**Kick-off: toy WiFi quadcopter drone**

Our customer is a toy moulder that wants a camera drone for beginners. They fly indoors and on calm, dry days outside, hit walls, and land hard. We plan 100,000 a year.

The customer's tools open in two halves, with one side slide at most. The final line works by hand with screwdrivers and does no soldering.

What it must do:

- Send live 0.3 megapixel video to a phone over WiFi, looking ahead and somewhat down.
- Hold its height with the sticks released.
- Fly for 0.11 hours (6.6 minutes) on a charge, at 3.7 V nominal and a mean of 20 W at most.
- Lift at least 1.5 times its weight on a full charge, and 1.1 times at 3.5 V.
- Weigh no more than 140 g in flight.
- Stand within 380 x 380 x 100 mm, ready to fly, to suit the carton.
- Bump a flat wall at 1 m/s, from any side, without a blade touching it.
- Survive a landing at 1 m/s. Nothing but its feet may come closer to the floor than 12 mm.
- Show the pilot which end is the front in dim light.
- Pass the blocked-motor test of EN IEC 62115 for electric toys.

Use and service:

- The owner changes the battery by hand, without tools. It charges outside the drone on the customer's USB lead, which has a keyed two-pin socket of 2.0 mm pitch.
- A worn motor is changed with a screwdriver only.

Please come back with a layout, the drive calculation and a list of pieces. Say plainly where a target is at risk.

## Design

## What the brief comes down to

I aim at 106 g. The pieces add up to about 122 g before leads, so I size lift for 122 g, or 1.20 N.

- Hover: 0.30 N a rotor, or 0.325 N with 8 % lost to wash on arms and guards.
- Full charge: 1.5 x 1.20 = 1.8 N from four rotors.
- Bump or landing at 1 m/s: ½ x 0.122 x 1² = 0.061 J.
- Flight: 0.11 h from a small cell, so hover current rules the drive.

## Large slow rotors, or small fast ones

| Choice | Options | At the brief's limits | Result |
|---|---|---|---|
| Drive | 138 mm propeller straight on a small coreless motor | Full throttle takes 5.7 mN m; at 0.75 mN m/A plus 0.12 A idle that is 7.7 A, but the motor stalls at 3.7 / 0.6 = 6.2 A | Fails |
| | 69 mm propeller, direct | Half the diameter doubles the ideal hover power, from about 1 to 2 W a rotor | Loses flight time |
| | 138 mm propeller, geared 6 to 1 | 1 A a motor in hover | Chosen |
| Cell and board | End to end | 43 + 47.5 = 90.5 mm, in a belly 62 mm long | Too long |
| | Board above cell | Fits over the belly | Chosen |
| Guard | Full ring of the same radius | 2π x 80.4 = 505 mm of rim, of which a flat wall can reach only the outer part | Dead weight against walls, though the cages asked for below will need a ring |
| | Outer arc on three ribs | Covers the side that meets a wall | Chosen |

The rotor axes lie 115 mm from the centre on the diagonals. Neighbouring discs are 24.6 mm apart.

## What each rotor needs and gets

The motor is a bought 8.5 x 20 mm coreless type. Ten teeth drive sixty at module 0.4, on 14.05 mm centres, and the mesh passes about nine tenths.

| State | Current | Torque at the propeller |
|---|---|---|
| Hover, 4,400 rpm | 1.0 A | 0.88 x 0.75 x 6 x 0.9 = 3.6 mN m |
| Full throttle, 5,540 rpm | 1.52 A | 1.40 x 0.75 x 6 x 0.9 = 5.7 mN m |
| Current limit | 2.0 A | about 7.5 mN m |

A rotor lifts an estimated 0.46 N at 5,250 rpm. At 5,540 rpm that is 0.51 N, so four give 4 x 0.51 x 0.92 = 1.88 N, about 1.56 times the weight. At 3.5 V I estimate 1.18 times.

The tooth force at the limit is 7.5 / 12 = 0.63 N. The wheel overhangs the lower bush, which carries about 0.8 N, or 0.2 MPa on its 2 x 2 mm. At 0.6 m/s that makes 0.12 MPa m/s, which oil-soaked bronze takes easily: its usual limit is about 1.8.

## Keeping the gears in mesh

The mesh tolerates 0.1 mm either way. If the motor sat in one shell and the rotor in the other, the fit of the shells would use that up. One nylon holder therefore carries the motor and both bushes. It drops onto a boss and three rests in the lower shell, so it stands located before the upper shell goes on.

The shaft enters from above and the wheel is pressed on from below. Lift draws the wheel's hub up against the lower bush. A 3 mm hexagon drives the propeller, and an M1.6 screw only keeps it on.

## A body that is also the frame

Two polypropylene shells, 0.7 mm thick, meet at a level seam 59 mm over the floor. The hollow arms carry the load and hide the leads. Eight screws from below close them. The lower bosses stand high, so the upper ones are short and cored to the skin.

Open slots in domes, pods and arms let air through. Tinted lenses under the arms show red in front and green behind.

## Walls and floors

The rims reach 169.6 mm from the centre line and the blades 150.3 mm, so a flat wall meets a rim 19 mm before a blade. The ribs are T sections 6 mm deep that run under the blades and bend up past their tips.

Two skids of 3.4 mm rod hold the camera 16 mm off the floor. A fin on each leg bears on the shell.

## Cell, board and leads

The 650 mAh pouch cell slides in from the rear. The door is the rear of the bay's floor and its end wall, so opening it bares the cell's last 10 mm and its plug. The socket hangs under the board, above the cell's way.

The board carries the motion sensor, and a barometer under foam for holding height. It floats between silicone rings. I estimate that it rings at about 350 Hz, against 440 Hz from the motors in hover.

Each arm carries one motor pair and one light pair in notches of its cross rib. Every lead from motor, light, switch, camera and cell ends in a keyed plug. Each motor line has a shunt: the controller is to chop at 2 A and stop all four motors after 0.3 s of that. Should the software hang, a resettable fuse beside each motor's socket holds 1.6 A and trips at 2.8 A. Its 0.1 ohm brings the lift on a full charge from 1.65 down to 1.56 times the weight.

## Pieces, materials and tools

At 100,000 a year every plastic piece earns a mould. Only the skid needs a slide.

| Pieces | Material | Process | What it asks of the shape |
|---|---|---|---|
| Shells | PP | Injection moulding | Slots and wells drawn straight up or down |
| Propellers, two hands | PP | Injection moulding | Edges 0.75 mm thick |
| Guards | PP | Injection moulding | Parting follows the ribs' bend |
| Skids | PP | Injection moulding | Parting through the rod's middle; slide for screw holes |
| Drive holder, pinion | PA6 | Injection moulding | Straight crush ribs; lead-in at the pinion's bore |
| Main gear | Acetal | Injection moulding | All teeth in one half |
| Door, tray, camera housing, eye | ABS | Injection moulding | Drafted walls, no undercut |
| Lenses | PS, tinted | Injection moulding | LED seat in the core |
| Rotor shaft | C10C steel | Cold heading, then knurling, tapping, grinding | Hexagon at one end |
| Damping rings | Silicone | Rubber moulding | Parting round the middle |
| Foam pads | Open-cell foam | Die cutting | Flat blanks |
| Main board | FR4 | Etched, machine placed | Four layers; inner two carry motor current |

Bought: motors, bushes, cell, camera module, LEDs, switch, resettable fuses, plugs, sockets and screws.

## Assembly and service

1. Lights, switch, camera socket and open door go into the lower shell.
2. The four finished drives drop in, then the tray, rings and board. Plugs go in and leads are laid.
3. The upper shell is screwed on from below.
4. Camera, skids, guards and propellers follow. The cell goes in last.

To change a motor, take out four propeller screws and eight shell screws, pull one plug and lift the drive. Skids and guards stay on.

## Check against the brief

The model that follows still lacks the cages, stronger rims, larger drive, 2 A cut-offs and softer rings asked for below. All five, and the choice on the skids, hold up its release, and the figures for size, weight, flight time, power and lift are without them.

| Target | Verdict |
|---|---|
| 380 x 380 x 100 mm | Met: 339 x 339 x 90 mm |
| 140 g | Met by estimate: about 122 g plus leads; my own 106 g aim is missed |
| 0.11 h | To be tested; hover at 4.4 A uses 0.48 Ah of 0.65 Ah |
| 3.7 V, mean 20 W | Hover is 4.4 x 3.7 = 16 W; mean to be tested |
| Lift 1.5 and 1.1 times | 1.56 and 1.18 by estimate, which leaves 122 x 1.56 / 1.5 - 122 = 4.9 g for leads; to be tested |
| Wall at 1 m/s | Not met as drawn: one guard that springs up to 3 N over the 19 mm in hand absorbs ½ x 3 x 0.019 = 0.029 J, short of 0.061 J; to be tested |
| Landing at 1 m/s | Not shown: one leg that took all 0.061 J within the 4 mm in hand under the camera would see 2 x 0.061 / 0.004 = 30.5 N, above the 23 N at which it may yield. Each leg's share and give must be worked out, then tested |
| 12 mm floor clearance | Met at rest: 16 mm; to be tested in a landing |
| Video, height hold | Camera tilted 22° down, barometer fitted; to be tested |
| Front visible in dim light | Red front, green rear; to be tested |
| Blocked motor | To be tested; the controller's software is to stop the motors first. Should that hang, a motor alone could draw up to 4.2 / 0.6 = 7 A on a full cell, and four blocked at once, behind cell, leads and fuses, still 4.2 / 1.05 = 4 A each. So each motor line also has a resettable fuse that trips at 2.8 A, to be tested with the software's limit off, at part throttle too: at half, one blocked motor draws about 2.1 / 0.77 = 2.7 A, which need not trip it but overloads its 2 A plug. Each line therefore needs a 2 A cut-off that works without software, which isn't in the model yet |
| Battery by hand, USB lead | By hand: met, with a fingernail latch. USB lead: the keyed plug has its 2.0 mm pitch; key and polarity must be matched to the customer's sample |
| Motor by screwdriver | Met, if the spare comes as a finished drive with its plug on; pressing a bare motor into the holder by hand is to be tested |
| Two-part tools, one slide; no soldering on the line | Met, with the drives pressed together beforehand, and motors, lights, switch and camera supplied with their leads on |

Weak spots, all still open:

- The thin rim may start to yield at about 3 N. One guard stopping the drone within 19 mm sees 2 x 0.061 / 0.019 = 6.4 N, so a rim can stay bent. Rim and ribs must be strengthened until one guard absorbs the bump within 19 mm without yielding or touching its own blades; that adds weight.
- A skid leg may yield at about 23 N. A fall from flying height will bend it, so the rod must be thickened, or the buyer asked whether spare skids will do.
- The guards keep walls away, not fingers from above. Each rotor needs a cage that keeps a child's finger out on every side, with a top that unscrews for service. If the cages cost another 8 % of lift, as arms and guards do, it falls to 1.56 x 0.92 = 1.44 times the weight before cages, stronger rims and leads add a gram, so the drive must grow, which puts the 140 g, the 20 W and the flight time at risk.
- The rings isolate the board only in part at full throttle, and in hover they may even amplify the motors' shake. Softer rings must bring the board's 350 Hz below 440 / √2 = 311 Hz, and the height hold be tested on them.
- The motor fuses hold 1.6 A at room temperature and typically about 1.4 A at 40 °C, while full throttle takes 1.52 A. One that trips in a long climb would drop the drone, so the 2 A cut-off must replace them, and be tested with a warm board.

design.py (build123d, millimetres) builds the pieces and their assembly, and ends with product, the parts list, where each made piece names the folder of its shop programs. Its other words: bodies: what moves as one, the first standing still; joins: how the copies of a body hold; joints: a tree, each at 0 in the pose drawn; after: joints that move first; holds_by: the pair that keeps a setting, or hand, or load; stops: copies that meet at the end of a range; couples: gears, screws, belts and cables; cables: drawn only; order: each copy with the way it comes from, and how far; show: about six seconds of the product at work; limbs: a latch, tab or flap that bends as part of its piece; yearly: how many are made in a year; spec: the ratings, loads, sizes and flows of such a product; turn: leaves its place by turning; aside: pushed off its place meanwhile; drives: what moves each axis; balances: it walks, flies, swims or balances. Part 1 of 2:

FILE: design.py
"""Toy WiFi quadcopter: two moulded shells, four geared coreless drives, guards, skids and a camera under the nose."""
import functools
import math

from build123d import *


# ---- Layout. The nose is +y. Heights count from the seam of the shells; along an arm, u runs outward and v across.
SEAM = 59  # height of the seam over the floor
ARM = 115  # centre to rotor axis
ROTORS = {  # the arm's bearing, the blade's angle, and the way it turns (1 is anticlockwise from above)
    "front right": (45, -19, 1),
    "front left": (135, 10, -1),
    "rear left": (225, 16, 1),
    "rear right": (315, 72, -1),
}
WALL = 0.7  # the shells, in impact PP
PLATE, TRAY_T = 1.0, 1.1  # bosses in ABS, and the tray with its ribs
DRAFT = 0.6
GAP = 0.1  # between mouldings that only locate each other
CRUSH, CRUSH_RIB, CRUSH_RIBS = 0.2, 0.8, 3  # a motor's or bush's seat grips by ribs that close this much on the diameter
SIDES = (1, -1)

# ---- Skin. Each section runs from a point on the arm's ridge to one on the outline, from the waist to the rotor axis.
RIDGE = [0, 9, 25, 46, 68, 88, 100, 108, ARM]
OUTLINE = [(24.75, 24.75), (30, 20.5), (38.5, 17.3), (52, 14.1), (70, 10.7), (88, 8.7), (100, 10.4), (108, 14.2), (ARM, 16)]
# height of each section, and how full it is along the top and down the flank
CROWN = [(18.5, 0.6, 0.62), (18.3, 0.6, 0.62), (17, 0.62, 0.62), (14.6, 0.65, 0.62), (12, 0.68, 0.64), (10.2, 0.7, 0.66), (10, 0.75, 0.7), (10, 0.8, 0.72), (10, 0.82, 0.72)]
KEEL = [(24.2, 0.85, 0.8), (24, 0.85, 0.78), (21, 0.75, 0.66), (12.5, 0.62, 0.6), (9, 0.62, 0.6), (7.5, 0.65, 0.62), (7, 0.7, 0.66), (7, 0.78, 0.7), (7, 0.8, 0.7)]
CUPS = (29.8, 12.4, 17, 12.9)  # gear cup and pinion cup under the pod: diameter and depth of each
DOME_D, DOME_TOP, DOME_ROUND = 17.4, 16, 2.6
COLLAR_D, COLLAR_TOP = 10.8, 14
DOME_SLOTS, DOME_SLOT_W, DOME_SLOT_R = [(45, 10.4), (90, 8.4), (135, 9.2)], 1.9, 5.2  # each slot's bearing and floor
DIMPLE_D, DIMPLE_DEPTH = 2.4, 0.2  # in the middle of each dome
POD_SLOT, POD_SLOT_FLOOR = [(105, 10.1), (111.6, 12.9), (110, 17), (103.4, 14.2)], 5
GILLS = [(52.7, 8.8), (55.8, 9), (58.9, 9.3), (61.9, 9.6)]  # inner end of each slot in an arm's flank
GILL_ANGLE, GILL_W, GILL_FLOOR = 121, 1, 3.5
LINE = [(-76, -10), (-65, -1), (-55, 4), (-45, 7.2), (-30, 10.2), (-10, 11), (13, 10.4), (28, 8.8), (43, 5.5), (58, 1), (69, -3), (85, -10)]
LINE_W, LINE_DEPTH, LINE_FLOOR = 0.8, 0.2, 3
CUP_VENTS, CUP_VENT_R, CUP_VENT_D = (0, 60, 120, -60, -120), 7.8, 6.4

# ---- Screws, bosses and ribs
SCREW_D, SCREW_L, SCREW_HEAD = 1.4, 6, (2.7, 1.16)
PILOT, CLEAR, WELL, BOSS = 1.1, 1.6, 3, 2.8
TAB = 1  # what a shell screw clamps between the bosses, and the floor under its head
DECK = -3  # underside of the drive holder's deck
LENS_SEAT = -6.2
ROOT_U, ROOT_SEAT, LENS_U, TAIL_U, TAIL_SEAT = 38, 8.5, 57, 88, 2
# The lower shell's bosses stand high, so that the upper shell's are short and cored right to its skin.
SHELL_SCREWS = [(ROOT_U, ROOT_SEAT, 0), (TAIL_U, TAIL_SEAT, TAB)]  # u, top of the lower boss, thickness clamped
WELL_BOSS = WELL + 2 * WALL
LUG_H, LUG_DEPTH = 1.5, 2.4
RIB_U, RIB_TOP, WIRE_V, WIRE_NOTCH = 47, -4, 5.6, 2
LUGS = [(RIB_U, 15.3), (76, 9.9)]  # u, and the outline there

# ---- Drive
MODULE, PINION_TEETH, GEAR_TEETH, SHIFT, BACKLASH = 0.4, 10, 60, 0.3, 0.04
CENTRES = MODULE * (PINION_TEETH + GEAR_TEETH) / 2 + 0.05  # the mesh runs from 0.1 closer to 0.1 wider
RATIO = GEAR_TEETH / PINION_TEETH
MOTOR_U = ARM - CENTRES
CORELESS_MOTOR_D = 8.5  # can diameter
CORELESS_MOTOR_L = 20  # can length, without the front bearing's nose
CORELESS_MOTOR_SHAFT = 1.0  # shaft diameter
CORELESS_MOTOR_E = 5  # shaft length from the front face
CORELESS_MOTOR_NOSE = 3.0  # diameter of the front bearing's nose
MOTOR_FACE = -7.1  # the standard 8520 can hangs shaft down
PINION_L, PINION_Z, PINION_BORE = 3, -11.1, 0.96  # the bore that the motor's maker asks of a plastic hub
PINION_PASS = 5.5  # hole in the motor's shoulder
GEAR_Z, GEAR_FACE, GEAR_HUB, GEAR_HUB_L, GEAR_BORE, GEAR_RIM, SPOKES, SPOKE = -10.7, 2, 4, 3.6, 1.64, 1.1, 5, 1.3
BUSH_BORE, BUSH_D, BUSH_L, BUSH_FLANGE, BUSH_T = 2, 4, 2, 5, 0.5
END_PLAY = 0.2  # at each end of the tower
SHAFT_D, SHAFT_SEAT, SHAFT_HEX, SHAFT_HEX_L = 1.96, 1.7, 3, 6  # the hexagon head drives the propeller
SHAFT_NECK = COLLAR_TOP + BUSH_T + END_PLAY
SHAFT_TOP = SHAFT_NECK + SHAFT_HEX_L
TAP_DRILL, TAP_DEPTH, DRILL_DEPTH = 1.25, 3.5, 4.6
TOWER_D, TOWER_FOOT = 5.5, GEAR_Z + GEAR_HUB_L + END_PLAY + BUSH_T
SLEEVE_D, SLEEVE_TOP, RING_D, RING_W, TAIL_W, WEB_TOP = CORELESS_MOTOR_D + 1.5, 3, 28.4, 1, 4.6, 9.25
TAIL_CAP_D, RING_RESTS = 6, (0, 75, -75)  # the cap goes over the shell's boss, and the ring lies between the shoulders of three rests

# ---- Propeller. Sections: radius, leading and trailing edge in plan, drop of the trailing edge, thickness, camber
PROP_TOP, PROP_R = 27.5, 69
HUB = [(0, -4.9, 4.9, 0, 1.9, 0.5), (5, -4.4, 6.2, 1.3, 1.7, 0.55), (10, -4.2, 8.8, 4.1, 1.25, 0.75), (15, -4.1, 12.8, 7.6, 1, 1.2)]
BLADE = [HUB[-1], (23, -4.3, 11.6, 6.9, 0.95, 1.1), (34, -4.5, 9.8, 5.1, 0.9, 0.95), (48, -4.8, 7.7, 3.2, 0.8, 0.8), (65, -5.2, 5, 1.8, 0.78, 0.6)]
TIP = [BLADE[-1], (67, -4.9, 4.5, 1.6, 0.78, 0.55), (68.4, -3.8, 3.4, 1.2, 0.78, 0.4), (PROP_R, -2, 1.7, 0.65, 0.75, 0.15)]
EDGE_T = 0.75
STEM_D, STEM_FOOT, EYE_D = 5.4, 15.4, 3.4
HUB_SCREW_D, HUB_SCREW_L, HUB_SCREW_HEAD = 1.6, 4, (3.2, 1.3)  # ISO 7045, down the eye into the shaft
STEM_PLAY, EYE_FLOOR = 0.06, SHAFT_TOP + 1.2  # the hexagon socket bottoms on the shaft

# ---- Guard, about the rotor axis
GUARD_Z, GUARD_T, GUARD_RIB, GUARD_DRAFT = 10.3, 0.8, 3.6, 1
WEB_W, WEB_DEPTH, WEB_END, WEB_START = 1.3, 6, 2.7, 14.1  # each rib is a deep T, whose web runs from the pod and tapers up the bend
GUARD_HUB_T, GUARD_HUB_R = 2.6, (12, 19)  # the flanges thin between these radii
RIM_CENTRE, RIM_R, RIM_W, RIM_T, RIM_Z, RIM_ANGLE = 9, 80.4, 3.1, 1.1, 30.5, 73
RIM_END, RIM_MITRE = (33.8, 76), 38  # each end of the rim is cut off in line with its rib
SWEEP_R, SWEEP_ANGLE = 22, 75  # the ribs' bend up to the rim
SIDE_RIB = [(8.3, 8), (20.6, 56), (38.6, 76.6)]  # root, start of its curve, end
GUARD_SCREW, GUARD_HOLE, GUARD_VENT, GUARD_PEG_AT = 9, 2, (11.7, 2.3), (9, 6)
GUARD_PEG, GUARD_PEG_L, GUARD_HEEL, GUARD_TOE = 3.6, 6, (3, 6.6), 13.8  # the hub bears on two heels and a toe, either side of its screw
GUARD_SCREW_D, GUARD_SCREW_L, GUARD_SCREW_HEAD, GUARD_PILOT = 1.7, 8, (3.2, 1.41), 1.3

# ---- Skids
SKID_U, SKID_FACE, SKID_PEG_L, SKID_COLLAR = RIB_U, -14.5, 4, 5.1
SKID_PEGS = {1: 3.6, -1: 2.8}  # the two differ, so that a skid goes on one way only
SKID_HALF, SKID_NECK = SKID_U / math.sqrt(2), 2  # half the distance between the pegs, and the collar's height
SKID_SCREW_Y = SKID_HALF - 3.9
SKID_SCREWS = [(x * SKID_HALF, y * SKID_SCREW_Y) for x in SIDES for y in SIDES]
SKID_D, SKID_X, SKID_Y, SKID_BEND = 3.4, 44, 44, 9
FIN_REACH, FIN_T, FIN_RUN, FIN_DRAFT = 7, 1.6, 0.8, 1.5  # a fin braces each leg against the shell, and runs out down this share of it

# ---- Lights
LENS_MID, LENS_L, LENS_W, LENS_WALL, LENS_FLOOR, LENS_SLOPE = 72, 22, 6.2, 0.8, -10, 4.5
LED_D, LED_Z, LED_FLANGE_T, LED_FLAT, LED_LEG, LED_PITCH, LED_RING = 3, -1, 1, 1.55, 3, 2.5, 5.2

BELLY_W, BELLY_L, BELLY_Z, BELLY_TOP, BELLY_ROUND, BELLY_EDGE = 32.6, 62, -26, -12, 4, 2.5
BELLY_FLARE, BELLY_LEAN = 48, 5  # its flanks flare up into the arms, and its ends lean out
FLOOR = BELLY_Z + WALL
CELL, CELL_Y, CELL_PLAY, CELL_TAB = (26, 43, 8.5), 1.5, 0.6, (9, 8, 0.3)  # pouch cell 852643 with its pull tab; the bay takes 26.5 x 44 x 9.5
CELL_FRONT, CELL_REAR = CELL_Y + CELL[1] / 2, CELL_Y - CELL[1] / 2
BAY_TOP, DOORWAY_W, DOORWAY_TOP = -13, 29.8, -11
BAY_VENT, BAY_VENT_X, BAY_VENT_Y = (2.4, 15), (22.5, 26.5), 5  # slots beside the cell, clear of the camera
GUIDE_X, GUIDE_Y, GUIDE_H, GUIDE_FLARE, STOP_X = 13.4, (6, 19), 5, 17, 7.5
HINGE_Y, HINGE_D, HINGE_OUT, HINGE_SEAT = -10, 2, 2.2, (3.2, 3.8)  # each peg lies this far in its seat
HINGE_Z = FLOOR - GAP - HINGE_D / 2
HINGE_FOOT = HINGE_Z - HINGE_D / 2 - GAP - WALL
DOOR_W, DOOR_L, DOOR_T, DOOR_OPEN = DOORWAY_W - 0.6, 20.2, 1.2, 120  # the door is the rear of the bay's floor and its end wall
DOOR_VENT, DOOR_VENTS, DOOR_VENT_PITCH, DOOR_STOP = (2.4, 7.4), 6, 4, (4, 2.8)
LATCH_W, LATCH_SLIT, LATCH_TURN = 14, 1.2, 5
BARB_W, BARB, BARB_H, BARB_WINDOW, CATCH_Y = 6, 0.8, 2, 2.2, -28.7  # the barb hooks over the tray's rear edge
NAIL_Z, NAIL_W, NAIL_GAP, NAIL_LIP, CHEEK_END = -15.5, 10, 2.2, 2.6, -3  # a lip on the tongue, behind which a fingernail hooks
TRAY_SCREWS = [(x * 17, y) for x in SIDES for y in (11, -19.5)]
TRAY_W, TRAY_FRONT, TRAY_WINDOW, TRAY_RIB_X, TRAY_RIB_H, CATCH_RIB = 31, 18, (25, -20, 0.5), 13.3, 2, 1.6
TRAY_SLOT, TRAY_SLOT_AT = (9.5, 3.4), (10.6, 7)  # beside the pad
SLIDE_SWITCH_L = 8.5  # body length along the travel
SLIDE_SWITCH_W = 3.7  # body width
SLIDE_SWITCH_H = 3.5  # body height, along the lever
SLIDE_SWITCH_TURN = 0  # 0: lever up from the board, 90: lever level with the board
SLIDE_SWITCH_MID = 1.75  # height of the body's middle above the board
SLIDE_SWITCH_LEVER = 4  # how far the lever stands out
SLIDE_SWITCH_LEVER_X = 2  # lever size along the travel
SLIDE_SWITCH_LEVER_Y = 1.5  # lever size across
SLIDE_SWITCH_TRAVEL = 2  # travel from one position to the next
SLIDE_SWITCH_WAYS = 2  # positions
SLIDE_SWITCH_PINS = [[-2.5, 0], [0, 0], [2.5, 0]]  # pins' places on the board, x and y
SLIDE_SWITCH_PEGS = []  # x of the frame's solder legs, if it has them
SLIDE_SWITCH_PIN = 0.6  # pin width
SWITCH = (SLIDE_SWITCH_W, SLIDE_SWITCH_L, SLIDE_SWITCH_H)  # as it lies in its pocket, lever down
POCKET_X, POCKET_Y, POCKET_Z, POCKET_DEPTH = 21, -12, -23.4, 3
CAMERA_SOCKET, CAMERA_PLUG = (3.4, 5.6, 5.5), (2.4, 4.2, 5)  # 1.25 mm pitch, three pins
SEATS = [(SWITCH, -1), (CAMERA_SOCKET, 1)]  # what lies in the belly's two pockets, and on which side
CONTACT = 0.04  # a plug is held by its contacts' springs, drawn as this interference
PAD, PAD_Y, PAD_SLOPE = (14, 13, 3), 2, 8  # soft open-cell foam, 15 kPa; the cell passes under its rear edge and squeezes its front by a third

# ---- Main board and its sockets
BOARD_W, BOARD_FRONT, BOARD_REAR, BOARD_T, BOARD_Z, BOARD_ROUND = 38, 19, -28.5, 0.8, -6.8, 2.5
BOARD_TOP, BOARD_Y = BOARD_Z + BOARD_T, (BOARD_FRONT + BOARD_REAR) / 2
BOARD_HOLE, BOARD_INSET = 3.8, 4
# Two rings hold each corner between them. The screw's flange seats on the post's spigot, which sets their squeeze.
DAMPER_D, DAMPER_T, DAMPER_SQUEEZE, FLANGE_T = 5, 3, 0.3, 0.4
POST_TOP, SPIGOT_TOP = BOARD_Z - DAMPER_T + DAMPER_SQUEEZE, BOARD_TOP + DAMPER_T - DAMPER_SQUEEZE
BARO_AT, FOAM, FOAM_ROUND = (11, 0.6), (6, 6, 3), 1
CELL_SOCKET, CELL_PLUG, CELL_SOCKET_Y = (6.2, 4.2, 7), (4.8, 3, 8), -24.5  # 2.0 mm pitch, two pins; it hangs under the board, above the cell's way
MOTOR_SOCKET, MOTOR_PLUG = (4.5, 5.9, 6), (3.4, 4.8, 6)  # JST PH, 2.0 mm pitch, two pins
SIGNAL_SOCKET, SIGNAL_PLUG = (3.2, 4.3, 4.2), (2.2, 3.3, 4)  # Molex PicoBlade, 1.25 mm pitch, two pins
CAMERA_HEADER = (3.2, 5.5, 4.2)  # Molex PicoBlade, three pins
PITCH, FINE_PITCH = 2, 1.25
QUADRANTS = [(1, 1), (-1, 1), (-1, -1), (1, -1)]  # in the order of the rotors


def on_quadrants(x, y):
    """A place on the board, measured from its middle, and its three mirror images."""
    return [(sx * x, BOARD_Y + sy * y) for sx, sy in QUADRANTS]


BOARD_CORNERS = on_quadrants(BOARD_W / 2 - BOARD_INSET, BOARD_FRONT - BOARD_Y - BOARD_INSET)
MOTOR_SOCKETS, LIGHT_SOCKETS = on_quadrants(15.7, 13), on_quadrants(9, 20.8)
MOTOR_FUSE, MOTOR_FUSES = (3.2, 4.5, 0.8), on_quadrants(10, 13)  # one beside each motor's socket
SWITCH_SOCKET_AT, CAMERA_HEADER_AT, ANTENNA_PAD = (-16, -6.5), (16, -6), (0, 17.3)

# ---- Camera
CAMERA_W, CAMERA_L, CAMERA_H, CAMERA_Y, CAMERA_CORNER, CAMERA_ROUND = 29, 30, 17, 13.5, 7, 3
CAMERA_Z = BELLY_Z - CAMERA_H / 2
CAMERA_WALL, CAMERA_PIN, CAMERA_PIN_Y = 1.1, 3, 5  # a pin on the belly locates it
BALL_D, BALL_Y, BALL_BACK, BALL_PUPIL, BALL_TILT = 14, 26.9, 2.8, 3.2, 22
CAMERA_BOARD, CAMERA_SCREW_X, BARREL_D, BARREL_OUT = (23, 16, 0.8), 9, 7, 4.4
CAMERA_BOARD_Y, CAMERA_LEAD = 10.5, (2.4, 0.5)  # a slit between the halves pinches the lead, at the rear right corner
CAMERA_EXIT = Pos(CAMERA_W / 2 - CAMERA_CORNER, CAMERA_Y - CAMERA_L / 2 + CAMERA_CORNER) * Rot(0, 0, -45)
EAR_X, EAR_Y = 17.6, 6
EYE_STOPS = {1: 1.8, -1: -0.75}  # each half has two ribs that end at this height, beside the eye's lugs
CAMERA_EARS = [(x * EAR_X, EAR_Y) for x in SIDES]

BASE = (Align.CENTER, Align.CENTER, Align.MIN)
TOP = (Align.CENTER, Align.CENTER, Align.MAX)


# ================================================================ shapes that several pieces use
def post(d, root, tip, at=(0, 0), draft=DRAFT):
    """A round boss or core pin, d across at its tip and drafted toward its root."""
    grow = abs(tip - root) * math.tan(math.radians(draft))
    plane = Plane((*at, root), x_dir=(1, 0, 0), z_dir=(0, 0, math.copysign(1, tip - root)))
    return Solid.make_cone(d / 2 + grow, d / 2, abs(tip - root), plane) if draft else Solid.make_cylinder(d / 2, abs(tip - root), plane)


def rib(x0, x1, y0, y1, root, tip, draft=DRAFT):
    """A rib or pocket with these sides at its tip, drafted toward its root."""
    grow, way = abs(tip - root) * math.tan(math.radians(draft)), math.copysign(1, tip - root)
    w, l = abs(x1 - x0), abs(y1 - y0)
    wedge = Solid.make_wedge(w + 2 * grow, abs(tip - root), l + 2 * grow, grow, grow, w + grow, l + grow)
    return wedge.moved(Pos((x0 + x1) / 2, (y0 + y1) / 2, root) * Rot(90 * way, 0, 0) * Pos(-w / 2 - grow, 0, -l / 2 - grow))


def slot(length, width, root, tip, at, angle=0):
    """A round-ended rib or window of that size at its tip, drafted toward its root."""
    grow = 2 * abs(tip - root) * math.tan(math.radians(DRAFT))
    with BuildPart() as shape:
        with BuildSketch(Plane.XY.offset(root)):
            with Locations(at):
                SlotOverall(length + grow, width + grow, rotation=angle)
        extrude(amount=abs(tip - root), dir=(0, 0, tip - root), taper=DRAFT)
    return shape.solid()


def cup(d, root, tip, lean, edge, at, wall=0.0):
    """A round swelling of the skin with a rounded edge; with wall, the room inside it."""
    shape = post(d - 2 * wall - 2 * abs(tip - root) * math.tan(math.radians(lean)), root, tip - math.copysign(wall, tip - root), at, lean)
    return shape.fillet(edge - wall, shape.faces().sort_by(Axis.Z)[-1 if tip > root else 0].edges())


def ribbed_seat(d, floor, mouth, at=(0, 0), draft=0):
    """The room for a round part of diameter d: a free bore less its straight crush ribs, with a lead-in at the mouth."""
    way, ring = math.copysign(1, mouth - floor), Vector((d - CRUSH + CRUSH_RIB) / 2, 0)
    ribs = [post(CRUSH_RIB, floor, mouth, tuple(Vector(*at) + ring.rotate(Axis.Z, 360 * (k + 0.5) / CRUSH_RIBS))[:2], 0) for k in range(CRUSH_RIBS)]
    return post(d + GAP, mouth, floor, at, draft).cut(*ribs).fuse(post(d - CRUSH - GAP, mouth, mouth - way * 0.5, at, 35))


def both_sides(shapes, plane=Plane.XZ):
    return [*shapes, *(shape.mirror(plane) for shape in shapes)]


def on_arms(shapes):
    return [shape.rotate(Axis.Z, bearing) for bearing, _, _ in ROTORS.values() for shape in shapes]


def within(shapes, body):
    return [solid for shape in shapes for solid in (shape & body).solids()]


def spans(points, first, last):
    """The Bezier spans of a smooth curve through the points, which starts and ends along first and last."""
    ways = [first, *[Vector()] * (len(points) - 2), last]
    for _ in range(12):
        for k in range(1, len(points) - 1):
            ways[k] = ((points[k + 1] - points[k - 1]) * 3 - ways[k - 1] - ways[k + 1]) / 4
    return [[a, a + p / 3, b - q / 3, b] for a, b, p, q in zip(points, points[1:], ways, ways[1:])]


@functools.cache
def skin(side, wall=0.0):
    """The X-shaped body above (1) or below (-1) the seam, faired through its sections; with wall, the room inside it."""
    rows, across, along = CROWN if side > 0 else KEEL, Vector(1, -1).normalized(), Vector(1, 0)
    rim = [Vector(*point) for point in OUTLINE]
    ways = [across, *[(b - a).normalized() for a, b in zip(rim, rim[2:])], along]
    sections = []
    for k, (u, edge, way, (high, top, flank)) in enumerate(zip(RIDGE, rim, ways, rows)):
        slope = (rows[k + 1][0] - rows[k - 1][0]) / (RIDGE[k + 1] - RIDGE[k - 1]) if 0 < k < len(rows) - 1 else 0
        high, edge = high - wall * math.hypot(1, slope), edge + Vector(way.Y, -way.X) * wall
        out = edge - Vector(u, 0)
        shoulder = Vector(u, 0, side * (high + slope * out.X * top)) + out * top
        sections.append([Vector(u, 0, side * high), shoulder, edge + (Vector(0, 0, side) - out.normalized() * 0.03) * high * flank, edge])
    a, b, c, d = sections[0]  # the faces leave the waist square to it, so that neighbouring arms meet without a crease
    share = 4 / (3 * (b - a).length)
    starts = [along * 4 * math.sqrt(2), across * 5.5 + (c - b) * 2 * share, across * 6 + (d - c) * share, across * 6]
    lanes = [spans([section[k] for section in sections], starts[k], along * 7) for k in range(4)]
    flanks = both_sides([Face.make_bezier_surface(list(net)) for net in zip(*lanes)])
    faces = on_arms([*flanks, Face.revolve(Edge.make_bezier(*sections[-1]), 180, Axis((ARM, 0, 0), (0, 0, -1)))])
    seam = Face(Wire([edge for face in faces for edge in face.edges() if abs((edge @ 0.5).Z) < 1e-6]))
    return Solid(Shell([*faces, seam]))


# ================================================================ upper shell
def crown(u):
    """The height of the arm's ridge at u."""
    k = max(k for k, station in enumerate(RIDGE) if station <= u)
    return CROWN[k][0] + (CROWN[k + 1][0] - CROWN[k][0]) * (u - RIDGE[k]) / (RIDGE[k + 1] - RIDGE[k])


@functools.cache
def upper_body(wall=0.0):
    with BuildPart() as body:
        add(skin(1, wall))
        add(on_arms([cup(DOME_D, 4, DOME_TOP, 4, DOME_ROUND, (MOTOR_U, 0), wall)]))
    return body.solid()


@functools.cache
def upper_windows():
    """The openings that are formed from above: gills, pod and dome slots, and the holes for the guards."""
    top, lean = DOME_TOP + 4, Vector(1, 0).rotate(Axis.Z, GILL_ANGLE)
    gills = [slot(10, GILL_W, top, GILL_FLOOR, tuple(Vector(*end) + lean * 4.6)[:2], GILL_ANGLE) for end in GILLS]
    domes = [rib(DOME_SLOT_R, DOME_D / 2 + 0.3, -DOME_SLOT_W / 2, DOME_SLOT_W / 2, top, floor).moved(Pos(MOTOR_U, 0) * Rot(0, 0, angle)) for angle, floor in DOME_SLOTS]
    pod = Solid.extrude(Face(Wire.make_polygon([(u, v, POD_SLOT_FLOOR) for u, v in POD_SLOT])), (0, 0, GUARD_Z - POD_SLOT_FLOOR))
    socket = post(GUARD_PEG - 0.04, top, GUARD_Z - GUARD_PEG_L - 0.5, (ARM + GUARD_PEG_AT[0], GUARD_PEG_AT[1]))
    vent = post(GUARD_HOLE, top, 5, (ARM + GUARD_VENT[0], GUARD_VENT[1]), 0)
    pilot = post(GUARD_PILOT, top, GUARD_Z - GUARD_PEG_L - 0.5, (ARM + GUARD_SCREW, 0), 0)
    return on_arms([*both_sides([*gills, *domes, pod, socket, vent]), pilot])


def tower_bores():
    """The holes that centre the drive towers in the collars, each with its lead-in."""
    mouth = CROWN[-1][0] - WALL
    return on_arms([post(TOWER_D + GAP, mouth - 1, COLLAR_TOP + 1, (ARM, 0)).fuse(post(TOWER_D, mouth - 1, mouth + 0.6, (ARM, 0), 40))])


def engraved_lines():
    with BuildPart() as lines:
        with BuildSketch(Plane.XY.offset(LINE_FLOOR)):
            with BuildLine():
                sides = [Spline([(s, t + side * LINE_W / 2) for s, t in LINE]) for side in (1, -1)]
                Line(sides[0] @ 0, sides[1] @ 0)
                Line(sides[0] @ 1, sides[1] @ 1)
            make_face()
        extrude(amount=CROWN[0][0], dir=(0, 0, 1))
    return [lines.solid().rotate(Axis.Z, bearing).cut(skin(1, LINE_DEPTH)) for bearing in (45, 135)]


def guard_seat():
    """What the guard's hub lies on, about the rotor axis: the screw's and the pegs' bosses, two heels and a toe."""
    toe = slot(GUARD_TOE - GUARD_SCREW + 1, 1.2, 6, GUARD_Z, ((GUARD_TOE + GUARD_SCREW - 1) / 2, 0))
    return [post(2 * GUARD_SCREW_D + 0.2, 7, GUARD_Z, (GUARD_SCREW, 0)), toe, *both_sides([post(GUARD_PEG + GAP + 2 * WALL, 6, GUARD_Z, GUARD_PEG_AT), post(2.4, 8, GUARD_Z, GUARD_HEEL)])]


def guard_bosses():
    """Under the seat: the screw's boss and the pegs' sockets, tied by two ribs to each other and to the pod's wall."""
    foot, half = GUARD_Z - GUARD_PEG_L, WALL / 2 - 0.05
    ribs = [rib(TOWER_D / 2 + 1.6, 17, -half, half, GUARD_Z, foot + 1.5), rib(GUARD_SCREW - half, GUARD_SCREW + half, -14, 14, GUARD_Z, foot + 1.5)]
    return [post(2 * GUARD_SCREW_D, GUARD_Z, foot, (GUARD_SCREW, 0)), *both_sides([post(GUARD_PEG + 2 * WALL - GAP, GUARD_Z, foot, GUARD_PEG_AT)]), *ribs]


@functools.cache
def make_upper_shell():
    pod, half = Pos(ARM, 0), WALL / 2 - 0.05
    with BuildPart() as shell:
        add(upper_body())
        add(on_arms([cup(COLLAR_D, 8.5, COLLAR_TOP, 14, 0.8, (ARM, 0))]))
        add(on_arms([shape.moved(pod) for shape in guard_seat()]))
        add(upper_body(WALL), mode=Mode.SUBTRACT)
        add(within(on_arms([shape.moved(pod) for shape in guard_bosses()]), skin(1, WALL / 2)))
        add(on_arms([post(BOSS, crown(u) - 0.35, seat + clamped, (u, 0), 0.5) for u, seat, clamped in SHELL_SCREWS]))
        add(on_arms([rib(LENS_MID - 0.6, LENS_MID + 1.6, -half, half, crown(LENS_MID) - 0.4, LED_Z + LED_FLANGE_T, 0.5)]))  # holds the LED and its lens down
        add(on_arms([rib(MOTOR_U + 2.5, MOTOR_U + 5, -half, half, DOME_TOP - 0.4, MOTOR_FACE + CORELESS_MOTOR_L + 2 * GAP)]))  # keeps the motor in mesh
        pilots = [post(PILOT - 0.08, seat + clamped, crown(u) - WALL, (u, 0), 0.5) for u, seat, clamped in SHELL_SCREWS]
        dimple = post(DIMPLE_D - 1, DOME_TOP + DIMPLE_DEPTH, DOME_TOP - DIMPLE_DEPTH, (MOTOR_U, 0), 68)
        add([*on_arms([*pilots, dimple]), *tower_bores(), *upper_windows()], mode=Mode.SUBTRACT)
        for line in engraved_lines():
            add(line, mode=Mode.SUBTRACT)
    return shell.part


# ================================================================ lower shell
@functools.cache
def lower_body(wall=0.0):
    gear_d, gear_depth, pinion_d, pinion_depth = CUPS
    across = lambda size, lean, z: size + 2 * ((z - BELLY_Z) * math.tan(math.radians(lean)) - wall / math.cos(math.radians(lean)))
    with BuildPart() as belly:
        for z in (BELLY_Z + wall, BELLY_TOP):
            with BuildSketch(Plane.XY.offset(z)):
                Rectangle(across(BELLY_W, BELLY_FLARE, z), across(BELLY_L, BELLY_LEAN, z))
        loft(ruled=True)
        fillet(belly.edges().group_by(Axis.Z)[1], BELLY_ROUND - wall)
        fillet(belly.faces().sort_by(Axis.Z)[0].edges(), BELLY_EDGE - wall)
    with BuildPart() as body:
        add(skin(-1, wall))
        add(belly.part)
        add(on_arms([cup(gear_d, -1.5, -gear_depth, 3, 2.9, (ARM, 0), wall)]))
        add(on_arms([cup(pinion_d, -2, -pinion_depth, 3, 2.4, (MOTOR_U, 0), wall)]))
    return body.solid()


def pocket(size, side, grow, root, tip, draft=0):
    """The seat of the switch (side -1) or of the camera's socket (side 1), larger by grow all round."""
    x, y = size[0] / 2 + grow, size[1] / 2 + grow
    return rib(side * POCKET_X - x, side * POCKET_X + x, POCKET_Y - y, POCKET_Y + y, root, tip, draft)


def hinge_slots(grow=0.0):
    """The seats of the door's pegs, open upward; the tray's legs close them."""
    half = HINGE_D / 2 + GAP + grow
    return both_sides([rib(DOORWAY_W / 2 - 1, DOORWAY_W / 2 + HINGE_OUT + 2 * GAP + grow, HINGE_Y - half, HINGE_Y + half, BAY_TOP, HINGE_Z - half)], Plane.YZ)


@functools.cache
def lower_windows():
    """The openings that are formed from below: screw wells, lens windows, skid sockets, vents, doorway and lever slot."""
    under = HINGE_FOOT - 1
    arm = [post(WELL, under, seat - TAB, (u, 0), 0.5).fuse(post(CLEAR, seat - TAB, seat + 0.5, (u, 0), 0)) for u, seat, _ in SHELL_SCREWS]
    arm += [slot(LENS_L + 2 * GAP, LENS_W + 2 * GAP, -14, LENS_SEAT + 0.5, (LENS_MID, 0))]
    arm += [post(CUP_VENT_D, -16, -10, (ARM + CUP_VENT_R * math.cos(math.radians(a)), CUP_VENT_R * math.sin(math.radians(a)))) for a in CUP_VENTS]
    arm += [post(WELL, -16, -10, (u, 0)) for u in (MOTOR_U, ARM)]  # room for the two shafts' ends
    sockets = [post(SKID_PEGS[sx * sy] + GAP, SKID_FACE - 3, SKID_FACE + SKID_PEG_L + 0.5, (sx * SKID_HALF, sy * SKID_HALF), 0) for sx, sy in QUADRANTS]
    vents = both_sides([slot(BAY_VENT[1], BAY_VENT[0], under, BAY_TOP, (x, BAY_VENT_Y), 90) for x in BAY_VENT_X], Plane.YZ)
    doorway = rib(0.15 - DOORWAY_W / 2, DOORWAY_W / 2 - 0.15, -40, HINGE_Y + HINGE_D / 2 + 0.15, under, DOORWAY_TOP)
    lever = (SLIDE_SWITCH_LEVER_Y, SLIDE_SWITCH_LEVER_X + SLIDE_SWITCH_TRAVEL)
    mouths = [pocket(lever, -1, 0.5, under, POCKET_Z), pocket(CAMERA_PLUG, 1, GAP, under, POCKET_Z)]
    pilots = [post(PILOT, under, BELLY_Z + SCREW_L, at, 0) for at in CAMERA_EARS]
    pilots += [post(PILOT, SKID_FACE - 3, SKID_FACE + SCREW_L - SKID_NECK + 0.7, at, 0) for at in SKID_SCREWS]
    cores = [post(CLEAR - GAP, under, BAY_TOP - SCREW_L + 0.3, at, 0.5) for at in TRAY_SCREWS]  # the tray's bosses are hollow below their pilots
    return [*on_arms(arm), *sockets, *vents, doorway, *mouths, *pilots, *cores]


def lower_ribs():
    """What stands in the arms: cross rib with wire notches, locating lugs, the lens's pin and rests, and the holder's rests."""
    half, deep = WALL / 2, BELLY_Z
    lugs = [rib(u - half, u + half, v - LUG_DEPTH - 0.6, v + 1, deep, LUG_H) for u, v in LUGS]
    waist = math.hypot(*OUTLINE[0])
    lugs = [*both_sides(lugs), rib(waist - WALL - 1.1, waist + 1, -half, half, deep, LUG_H).rotate(Axis.Z, 45)]
    notches = both_sides([rib(RIB_U - 2, RIB_U + 2, WIRE_V - WIRE_NOTCH / 2, WIRE_V + WIRE_NOTCH / 2, 0, RIB_TOP - 2.4)])
    cross = rib(RIB_U - half + 0.05, RIB_U + half - 0.05, -16, 16, deep, RIB_TOP).cut(*notches)
    ring = post(RING_D + GAP, 0, DECK).fuse(post(RING_D + GAP, 0, DECK + TAB, draft=20))  # the holder's room, with its lead-in
    rest = rib(RING_D / 2 - RING_W, 17, -half, half, -14, -0.5).cut(ring)
    rests = [rest.moved(Pos(ARM, 0) * Rot(0, 0, angle)) for angle in RING_RESTS]
    rests += [rib(LENS_MID + LENS_L / 2 + 0.3, TAIL_U - WELL / 2 - 0.3, -half, half, -10, LENS_SEAT)]
    rests += [rib(LENS_U - 2, LENS_U + 3, -half, half, -14, LENS_SEAT), post(CLEAR - 2 * GAP, -14, LENS_SEAT + 2 * TAB, (LENS_U, 0))]
    return [*within(on_arms([*lugs, cross, *rests]), lower_body(WALL / 2)), *within(on_arms(lugs), skin(1, WALL + GAP))]


def bay_ribs():
    """The cell's guides, of which the first pair flares toward the doorway, its front stops, and the bosses round it."""
    half, top = WALL / 2, FLOOR + GUIDE_H
    flare = rib(0, WALL, -6.2, 0, BELLY_Z, top).moved(Pos(GUIDE_X, HINGE_Y + 7.5) * Rot(0, 0, GUIDE_FLARE))
    guides = [flare, *(rib(GUIDE_X, BELLY_W / 2 + 1, y - half, y + half, BELLY_Z, top) for y in GUIDE_Y)]
    stop = rib(STOP_X - 2, STOP_X + 2, CELL_FRONT + CELL_PLAY, CELL_FRONT + CELL_PLAY + WALL, BELLY_Z, top)
    stop = stop.fuse(rib(STOP_X - half, STOP_X + half, CELL_FRONT + CELL_PLAY + half, CELL_FRONT + GUIDE_H, BELLY_Z, top - 1))
    bosses = [*(post(BOSS + 0.2, BELLY_Z, BAY_TOP, at) for at in TRAY_SCREWS), *(post(BOSS, BELLY_Z, BELLY_Z + SCREW_L + WALL, at) for at in CAMERA_EARS)]
    return within([*both_sides([*guides, stop], Plane.YZ), *bosses], lower_body(WALL / 2))


@functools.cache
def make_lower_shell():
    skid_pad = rib(SKID_HALF, SKID_HALF + FIN_REACH, SKID_HALF - FIN_T / 2, SKID_HALF + FIN_T / 2, -9, SKID_FACE)
    hinge_seat = rib(DOORWAY_W / 2 - 0.5, DOORWAY_W / 2 + HINGE_SEAT[0], HINGE_Y - HINGE_SEAT[1] / 2, HINGE_Y + HINGE_SEAT[1] / 2, -20, HINGE_FOOT)
    with BuildPart() as shell:
        add(lower_body())
        add([*on_arms([post(SKID_COLLAR + 0.4, -9, SKID_FACE, (SKID_U, 0))]), *(post(BOSS + 0.8, -9, SKID_FACE, at) for at in SKID_SCREWS)])
        add(both_sides(both_sides([skid_pad]), Plane.YZ))
        add([*(post(BOSS + 0.4, -18, BELLY_Z, at) for at in CAMERA_EARS), post(CAMERA_PIN, FLOOR, HINGE_FOOT, (0, CAMERA_PIN_Y))])
        add([*(pocket(size, way, WALL + GAP, -17, POCKET_Z - WALL, DRAFT) for size, way in SEATS), *both_sides([hinge_seat], Plane.YZ)])
        add(lower_body(WALL), mode=Mode.SUBTRACT)
        bosses = [post(WELL_BOSS, BELLY_Z, seat, (u, 0), 0.5) for u, seat, _ in SHELL_SCREWS]
        bosses += [post(SKID_COLLAR, BELLY_Z, SKID_FACE + SKID_PEG_L + 0.5 + WALL, (SKID_U, 0))]
        skid_bosses = [post(BOSS + 0.4, BELLY_Z, SKID_FACE + SCREW_L - SKID_NECK + 1.4, at) for at in SKID_SCREWS]
        add(within([*on_arms(bosses), *skid_bosses], lower_body(WALL / 2)))
        add(on_arms([post(WELL_BOSS, 0, seat, (u, 0), 0.5) for u, seat, _ in SHELL_SCREWS]))  # the bosses' tops, above the seam
        add(lower_ribs())
        add(bay_ribs())
        add([pocket(size, way, WALL, POCKET_Z - WALL / 2, POCKET_Z + POCKET_DEPTH) for size, way in SEATS])
        add([*hinge_slots(), *(post(PILOT, BAY_TOP, BAY_TOP - SCREW_L + 0.3, at, 0) for at in TRAY_SCREWS)], mode=Mode.SUBTRACT)
        add([pocket(size, way, GAP, POCKET_Z, POCKET_Z + 8) for size, way in SEATS], mode=Mode.SUBTRACT)
        add(lower_windows(), mode=Mode.SUBTRACT)
    return shell.part


# ================================================================ propellers
def blade_edges(row, way=1):
    """Leading edge, crest and trailing edge of a section's upper side; way -1 gives the opposite blade."""
    x, lead, trail, drop, _, camber = row
    high = PROP_TOP - 0.65 - 0.02 * max(x - TIP[0][0], 0) ** 2  # the tip droops
    points = [(lead, high), ((lead + trail) / 2, high - drop / 2 + 2 * camber), (trail, high - drop)]
    return [Vector(way * x, way * y, z) for y, z in points][::way]


def blade_section(row, way=1):
    upper = blade_edges(row, way)
    lower = [point - Vector(0, 0, down) for point, down in zip(upper, (EDGE_T, 2 * row[4] - EDGE_T, EDGE_T))]
    return Wire([Edge.make_bezier(*upper), Edge.make_line(upper[2], lower[2]), Edge.make_bezier(*lower[::-1]), Edge.make_line(lower[0], upper[0])])


def blade_lofts(section):
    """Roots, blades and tips, each lofted through section(row, way)."""
    return [Solid.make_loft([section(row, way) for row in rows]) for rows in (HUB, BLADE, TIP) for way in (1, -1)]


@functools.cache
def make_propeller_cw():
    with BuildPart() as propeller:
        add(blade_lofts(blade_section))
        add([post(STEM_D, PROP_TOP - 1.5, STEM_FOOT), post(STEM_D + 0.6, PROP_TOP - 1.6, PROP_TOP, draft=3)])
        with BuildSketch(Plane.XY.offset(SHAFT_TOP)):
            RegularPolygon((SHAFT_HEX + STEM_PLAY) / 2, 6, major_radius=False)
        extrude(amount=STEM_FOOT - SHAFT_TOP, taper=-0.5, mode=Mode.SUBTRACT)
        add(post(SHAFT_HEX - GAP, STEM_FOOT, STEM_FOOT + 0.7, draft=35), mode=Mode.SUBTRACT)  # lead-in
        add([post(EYE_D, PROP_TOP + 1, EYE_FLOOR), post(HUB_SCREW_D + 2 * GAP, SHAFT_TOP, EYE_FLOOR, draft=0)], mode=Mode.SUBTRACT)
    return propeller.part


def make_propeller_ccw():
    with BuildPart() as propeller:
        add(make_propeller_cw())
        mirror(about=Plane.XZ, mode=Mode.REPLACE)
    return propeller.part


# ================================================================ guard
def sweep_line(down, hub_down):
    """A line that lies down under the ribs' upper side and hub_down under the hub's, in the XZ plane about the rim's centre."""
    sin, cos = math.sin(math.radians(SWEEP_ANGLE)), math.cos(math.radians(SWEEP_ANGLE))
    centre_z = GUARD_Z + GUARD_T + SWEEP_R
    centre_r = RIM_R - RIM_W / 2 - 0.3 - SWEEP_R * sin - (RIM_Z - centre_z + SWEEP_R * cos) * cos / sin
    on_bend = lambda angle: Vector(centre_r, 0, centre_z) + Vector(0, 0, -SWEEP_R - down).rotate(Axis.Y, -angle)
    start, end = on_bend(0), on_bend(SWEEP_ANGLE)
    top = end + Vector(cos, 0, sin) * ((RIM_Z - end.Z) / sin)
    middle, hub = (Vector(r, 0, GUARD_Z + GUARD_HUB_T - hub_down) for r in (0, GUARD_HUB_R[0]))
    corners = [middle, hub, Vector(GUARD_HUB_R[1], 0, start.Z), start] if hub_down < GUARD_HUB_T else [middle, start]
    flat = [Edge.make_line(a, b) for a, b in zip(corners, corners[1:])]
    return [*flat, Edge.make_three_point_arc(start, on_bend(SWEEP_ANGLE / 2), end), Edge.make_line(end, top)]


def web_line():
    """The webs' lower edge: level to the bend, then one arc up to the rim."""
    *_, bend, rise = sweep_line(WEB_END, GUARD_HUB_T)
    start = Vector((bend @ 0).X - 1, 0, GUARD_Z + GUARD_T - WEB_DEPTH)
    return [Edge.make_line((0, 0, start.Z), start), Edge.make_tangent_arc(start, (1, 0, 0), rise @ 1)]


def guard_bowl(upper, lower):
    """All that lies between two sweep lines, round the rim's centre."""
    ends = [Edge.make_line(upper[0] @ 0, lower[0] @ 0), Edge.make_line(upper[-1] @ 1, lower[-1] @ 1)]
    return Solid.revolve(Face(Wire([*upper, *lower, *ends])), 360, Axis.Z).moved(Pos(RIM_CENTRE, 0) * Rot(0, 0, 180))


def side_ribs(width):
    root, knee, end = (Vector(*point) for point in SIDE_RIB)
    with BuildSketch() as side:
        with BuildLine():
            straight = Line(root, knee)
            TangentArc(knee, end, tangent=straight % 1)
            offset(amount=width / 2, side=Side.BOTH)
        make_face()
    return both_sides(side.faces())


def guard_webs():
    foot = GUARD_Z - WEB_DEPTH
    with BuildPart() as webs:
        with BuildSketch(Plane.XY.offset(RIM_Z + 1)):
            add(side_ribs(WEB_W))
            with Locations((RIM_CENTRE + 3, 0)):
                Rectangle(RIM_R, WEB_W, align=(Align.MIN, Align.CENTER))
        extrude(amount=foot - RIM_Z - 1, taper=DRAFT)
        add(guard_bowl(sweep_line(GUARD_T / 2, GUARD_HUB_T / 2), web_line()), mode=Mode.INTERSECT)
        add(post(2 * WEB_START - 1, foot, GUARD_Z + GUARD_HUB_T, draft=13), mode=Mode.SUBTRACT)  # clear of the pod
    return webs.solids()


def guard_plan():
    """Hub and three ribs from above."""
    flare = RIM_CENTRE + RIM_R - RIM_W / 2
    with BuildSketch() as plan:
        add(side_ribs(GUARD_RIB))
        with BuildLine():
            RadiusArc((5, 0), (1.4, 4.8), -5)  # round the collar
            Polyline((1.4, 4.8), (1.4, 8), (7.5, 11.5), (10.4, 12.5))
            ThreePointArc((10.4, 12.5), (12, 8), (14, 5.5))
            ThreePointArc((14, 5.5), (16.5, 2.9), (21, GUARD_RIB / 2))
            Line((21, GUARD_RIB / 2), (flare - 5, GUARD_RIB / 2))
            TangentArc((flare - 5, GUARD_RIB / 2), (flare + 1.6, 6), tangent=(1, 0))
            Line((flare + 1.6, 6), (flare + 1.6, 0))
            mirror(about=Plane.XZ)
        make_face()
    return plan.sketch


def guard_rim():
    """Half of the rim, from the middle rib to a side rib."""
    with BuildPart() as rim:
        with BuildSketch(Plane.XZ) as section:
            with Locations((RIM_CENTRE + RIM_R, RIM_Z)):
                Rectangle(RIM_W, RIM_T)
            fillet(section.vertices().group_by(Axis.X)[-1], 0.4)
        revolve(axis=Axis((RIM_CENTRE, 0, 0), (0, 0, 1)), revolution_arc=RIM_ANGLE)
        split(bisect_by=Plane((*RIM_END, 0), z_dir=Vector(0, -1).rotate(Axis.Z, RIM_MITRE)))
    return rim.solid()


@functools.cache
def make_guard():
    plan = guard_plan().moved(Pos(0, 0, RIM_Z + 1))
    with BuildPart() as guard:
        extrude(plan, amount=RIM_Z + 2 - GUARD_Z, dir=(0, 0, -1), taper=GUARD_DRAFT)
        add(guard_bowl(sweep_line(0, 0), sweep_line(GUARD_T, GUARD_HUB_T)), mode=Mode.INTERSECT)
        add(guard_webs())
        add(both_sides([guard_rim()]))
        add(both_sides([post(GUARD_PEG - 0.13, GUARD_Z, GUARD_Z - GUARD_PEG_L, GUARD_PEG_AT)]))
        holes = both_sides([post(GUARD_HOLE - 0.1, GUARD_Z - GUARD_PEG_L, GUARD_Z + GUARD_HUB_T, at) for at in (GUARD_PEG_AT, GUARD_VENT)])
        add([*holes, post(GUARD_SCREW_D + 2 * GAP, GUARD_Z, GUARD_Z + GUARD_HUB_T, (GUARD_SCREW, 0), 0)], mode=Mode.SUBTRACT)
    return guard.part


# ================================================================ skid
SKID_DROP = SEAM + SKID_FACE - SKID_D / 2


def fin_section(root, reach):
    """A level cut through a leg's fin, from the leg's axis outward."""
    tip = FIN_T / 2 - reach * math.tan(math.radians(FIN_DRAFT))
    return Wire.make_polygon([root + Vector(x, y) for x, y in ((0, -FIN_T / 2), (reach, -tip), (reach, tip), (0, FIN_T / 2))])


def make_skid():
    """The right one, about the middle between its two pegs."""
    splay = Vector(SKID_X - SKID_HALF, 0, SKID_NECK / 2 - SKID_DROP)
    hip, heel = Vector(0, SKID_HALF, -SKID_NECK / 2), Vector(splay.X, SKID_Y, -SKID_DROP)
    flip = lambda point: Vector(point.X, -point.Y, point.Z)
    with BuildPart() as skid:
        with BuildLine() as path:
            FilletPolyline(hip, heel, flip(heel), flip(hip), radius=SKID_BEND)
        with BuildSketch(Plane(hip, z_dir=heel - hip)):
            Circle(SKID_D / 2)
        sweep(path=path.wire())
        with BuildSketch():
            with GridLocations(0, SKID_HALF + SKID_SCREW_Y, 1, 2):
                SlotCenterToCenter(SKID_HALF - SKID_SCREW_Y, SKID_COLLAR, rotation=90)
            with GridLocations(0, 2 * SKID_SCREW_Y, 1, 2):
                Circle(CLEAR / 2, mode=Mode.SUBTRACT)
        extrude(amount=-SKID_NECK)
        add(both_sides([Solid.make_loft([fin_section(Vector(0, SKID_HALF), FIN_REACH), fin_section(hip + (heel - hip) * FIN_RUN, SKID_D / 3)])]))
        add([post(d, 0, SKID_PEG_L, (0, side * SKID_HALF), 0) for side, d in SKID_PEGS.items()])
        chamfer(skid.edges().group_by(Axis.Z)[-1], 0.4)
    return skid.part


# ================================================================ drive
def holder_bores():
    """The motor's seat, and the two bush seats with the bore between them."""
    seats = [ribbed_seat(BUSH_D, end + way * BUSH_L, end).fuse(post(BUSH_D - 0.5, end + way * BUSH_L, DECK)) for end, way in ((TOWER_FOOT, 1), (COLLAR_TOP, -1))]
    return [ribbed_seat(CORELESS_MOTOR_D, MOTOR_FACE, SLEEVE_TOP, (-CENTRES, 0), DRAFT), *seats]


def tail_bore():
    """The room in the tail's cap for the shell's boss, with its lead-in."""
    at = (TAIL_U - ARM, 0)
    return post(WELL_BOSS + GAP, DECK, TAIL_SEAT, at).fuse(post(WELL_BOSS + GAP, DECK, DECK + 0.6, at, 30))


@functools.cache
def make_drive_holder():
    motor, tail, slope = (-CENTRES, 0), TAIL_U - ARM, math.tan(math.radians(DRAFT))
    with BuildPart() as holder:
        with BuildSketch(Plane.XY.offset(DECK)):
            Circle(RING_D / 2)
            Circle(RING_D / 2 - RING_W, mode=Mode.SUBTRACT)
            for angle in RING_RESTS:
                Rectangle(RING_D / 2 - RING_W / 2, TAB, rotation=angle, align=(Align.MIN, Align.CENTER))
            with Locations(((tail - CENTRES) / 2, 0)):
                SlotCenterToCenter(-tail - CENTRES, TAIL_W)
        extrude(amount=TAB)
        for d, at, top, foot in ((TOWER_D, (0, 0), COLLAR_TOP, TOWER_FOOT), (SLEEVE_D, motor, SLEEVE_TOP, MOTOR_FACE - WALL)):
            widest = d / 2 + (top - DECK) * slope  # at the deck, where the mould parts
            with BuildSketch(Plane.XZ):
                Polygon(*[(at[0] + r, z) for r, z in ((0, foot), (widest - (DECK - foot) * slope, foot), (widest, DECK), (d / 2, top), (0, top))], align=None)
            revolve(axis=Axis((*at, 0), (0, 0, 1)))
        add(rib(-CENTRES + CORELESS_MOTOR_D / 2 + 0.3, -2, -TAB / 2, TAB / 2, DECK, SLEEVE_TOP - 0.5))  # web
        add(rib(-5.4, -2, -TAB / 2 + 0.1, TAB / 2 - 0.1, DECK, WEB_TOP))  # bears the lift against the pod's roof
        add(post(TAIL_CAP_D, DECK, TAIL_SEAT + TAB, (tail, 0)))
        add(rib(tail + TAIL_CAP_D / 2 - 0.3, -CENTRES - CORELESS_MOTOR_D / 2 - 0.3, -TAB / 2, TAB / 2, DECK, DECK + 3))  # stiffens the tail
        add([*holder_bores(), tail_bore()], mode=Mode.SUBTRACT)
        add([post(PINION_PASS, MOTOR_FACE - WALL, MOTOR_FACE, motor, 0), post(CLEAR, TAIL_SEAT, TAIL_SEAT + TAB, (tail, 0), 0)], mode=Mode.SUBTRACT)
    return holder.part

def teeth(count, shift):
    """An involute wheel of 20 degrees with a tooth on +x."""
    pressure = math.radians(20)
    pitch = MODULE * count / 2
    base, tip, root = pitch * math.cos(pressure), pitch + MODULE * (1 + shift), pitch - MODULE * (1.25 - shift)
    involute = lambda r: math.tan(a := math.acos(min(base / r, 1))) - a
    half = lambda r: (math.pi * MODULE / 2 + 2 * shift * MODULE * math.tan(pressure) - BACKLASH) / (2 * pitch) + involute(pitch) - involute(r)
    at = lambda r, angle: Vector(r * math.cos(angle), r * math.sin(angle))
    low, step, edges = max(base, root), 2 * math.pi / count, []
    for k in range(count):
        rise, fall = ([at(r, k * step + way * half(r)) for r in (low, (low + tip) / 2, tip)] for way in (-1, 1))
        foot, next_foot = at(root, k * step + half(low)), at(root, (k + 1) * step - half(low))
        edges += [Edge.make_three_point_arc(*rise), Edge.make_line(rise[2], fall[2]), Edge.make_three_point_arc(*fall[::-1]), Edge.make_line(foot, next_foot)]
        if low > root:
            edges += [Edge.make_line(fall[0], foot), Edge.make_line(next_foot, at(low, (k + 1) * step - half(low)))]
    return Face(Wire(edges))


@functools.cache
def make_main_gear():
    rim = MODULE * (GEAR_TEETH / 2 - 1.25 - SHIFT) - GEAR_RIM
    with BuildPart() as gear:
        extrude(teeth(GEAR_TEETH, -SHIFT), amount=GEAR_FACE, dir=(0, 0, 1))
        Cylinder(rim, GEAR_FACE, align=BASE, mode=Mode.SUBTRACT)
        with PolarLocations(rim / 2 + 0.3, SPOKES):
            Box(rim, SPOKE, SPOKE, align=BASE)
        Cylinder(GEAR_HUB / 2, GEAR_HUB_L, align=BASE)
        with Locations((0, 0, GEAR_HUB_L)):
            CounterSinkHole(GEAR_BORE / 2, GEAR_BORE / 2 + 0.15, counter_sink_angle=60)
    return gear.part


def make_pinion():
    with BuildPart() as pinion:
        extrude(teeth(PINION_TEETH, SHIFT), amount=PINION_L, dir=(0, 0, 1))
        with Locations((0, 0, PINION_L)):
            CounterSinkHole(PINION_BORE / 2, PINION_BORE / 2 + 0.25, counter_sink_angle=90)
    return pinion.part


def shaft_profile(d=SHAFT_D, head=SHAFT_HEX / math.sqrt(3)):
    """Point, seat for the gear, journal and head, as (radius, height); the seat's knurl is drawn as its outer diameter"""
    shoulder = GEAR_Z + GEAR_HUB_L - 0.25
    return [(0, GEAR_Z), (SHAFT_SEAT / 2 - 0.15, GEAR_Z), (SHAFT_SEAT / 2, GEAR_Z + 0.3), (SHAFT_SEAT / 2, shoulder), (d / 2, shoulder + 0.25),
            (d / 2, SHAFT_NECK), (head, SHAFT_NECK), (head, SHAFT_TOP - 0.4), (SHAFT_HEX / 2 - 0.15, SHAFT_TOP), (0, SHAFT_TOP)]


def make_rotor_shaft():
    with BuildPart() as shaft:
        with BuildSketch(Plane.XZ):
            Polygon(*shaft_profile(), align=None)
        revolve(axis=Axis.Z)
        with BuildSketch(Plane.XY.offset(GEAR_Z)):
            RegularPolygon(SHAFT_HEX / 2, 6, major_radius=False)
        extrude(amount=SHAFT_TOP - GEAR_Z, mode=Mode.INTERSECT)
        with Locations((0, 0, SHAFT_TOP)):
            CounterBoreHole(TAP_DRILL / 2, HUB_SCREW_D / 2, TAP_DEPTH, DRILL_DEPTH)  # tapped M1.6
    return shaft.part


def make_bush():
    with BuildPart() as bush:
        Cylinder(BUSH_FLANGE / 2, BUSH_T, align=BASE)
        Cylinder(BUSH_D / 2, BUSH_L - BUSH_T, align=TOP)
        chamfer(bush.edges().group_by(Axis.Z)[0], 0.2)
        Hole(BUSH_BORE / 2)
    return bush.part


def make_coreless_motor_can():
    with BuildPart() as can:
        with Locations((0, 0, -CORELESS_MOTOR_L / 2)):
            Cylinder(CORELESS_MOTOR_D / 2, CORELESS_MOTOR_L)
        fillet(can.edges().group_by(Axis.Z)[-1], 0.4)  # drawn can: rounded at the front, rolled over the plastic cap at the rear
        with Locations((0, 0, 0.2)):
            Cylinder(CORELESS_MOTOR_NOSE / 2, 0.6)
        with Locations((0, 0, -CORELESS_MOTOR_L)):
            Cylinder(CORELESS_MOTOR_D / 2 - 0.5, 0.8, mode=Mode.SUBTRACT)  # the rear cap lies 0.4 inside the rim
        with PolarLocations(CORELESS_MOTOR_D * 0.3, 3, 90):
            Hole(0.35, 0.6)  # vent dimples
        with Locations((0, 0, 0.5)):
            Hole(CORELESS_MOTOR_SHAFT / 2 + 0.03, CORELESS_MOTOR_L - 1.5)
    return can.part


def make_coreless_motor_shaft():
    with BuildPart() as shaft:
        with Locations((0, 0, CORELESS_MOTOR_E)):
            Cylinder(CORELESS_MOTOR_SHAFT / 2, CORELESS_MOTOR_E + CORELESS_MOTOR_L - 3, align=(Align.CENTER, Align.CENTER, Align.MAX))
        chamfer(shaft.edges().group_by(Axis.Z)[-1], 0.1)
    return shaft.part


# ================================================================ lights
def lens_body(wall=0.0):
    """The boat that shows under the arm, about the LED; with wall, the room inside it."""
    top = LENS_SEAT + TAB
    boat = slot(LENS_L - 2 * wall - 0.1, LENS_W - 2 * wall - 0.1, top, LENS_FLOOR - 2, (0, 0))
    boat = boat.split(Plane((0, 0, LENS_FLOOR + wall), z_dir=Vector(0, 0, 1).rotate(Axis.Y, -LENS_SLOPE)))
    return boat.fillet(2.2 - wall, boat.faces().sort_by(Axis.Z)[0].edges())


@functools.cache
def make_lens():
    eye = LENS_U - LENS_MID
    with BuildPart() as lens:
        add(lens_body())
        with BuildSketch(Plane.XY.offset(LENS_SEAT)):
            with Locations((eye / 2, 0)):
                SlotCenterToCenter(-eye, TAIL_W)
            with Locations((LENS_L / 2, 0)):
                Rectangle(3.6, 2.4)
        extrude(amount=TAB)
        add(lens_body(LENS_WALL), mode=Mode.SUBTRACT)
        ring = post(LED_RING, LENS_FLOOR, LED_Z)
        add([*within([ring], lens_body(LENS_WALL / 2)), ring.split(Plane.XY.offset(LENS_SEAT))])
        add(post(LED_RING, LED_Z, LED_Z + LED_FLANGE_T, draft=0).split(Plane.XZ.offset(-LED_FLAT - GAP / 2), Keep.BOTTOM))  # keys the LED by its flat
        add([post(LED_D + GAP, LED_Z, LENS_FLOOR + LENS_WALL + 0.2), post(CLEAR, LENS_SEAT, LENS_SEAT + TAB, (eye, 0), 0)], mode=Mode.SUBTRACT)
    return lens.part


def make_led():
    with BuildPart() as led:
        Cylinder(1.9, LED_FLANGE_T, align=BASE)
        split(bisect_by=Plane.XZ.offset(-LED_FLAT))  # the cathode's flat
        Cylinder(LED_D / 2, 4.16, align=TOP)
        fillet(led.edges().group_by(Axis.Z)[0], 1.4)
        with Locations(*[(0, side * LED_PITCH / 2, LED_FLANGE_T) for side in SIDES]):
            Box(0.5, 0.5, LED_LEG, align=BASE)
    return led.part


# ================================================================ bay, door and board
def barb_window():
    """The window in the door's floor under the barb, and the room above it."""
    face, under = DOOR_T - DOOR_L, BAY_TOP + TRAY_T + GAP - HINGE_Z
    return rib(-BARB_W / 2 - GAP, BARB_W / 2 + GAP, face + 0.2, face + BARB_WINDOW, -HINGE_D / 2, under)
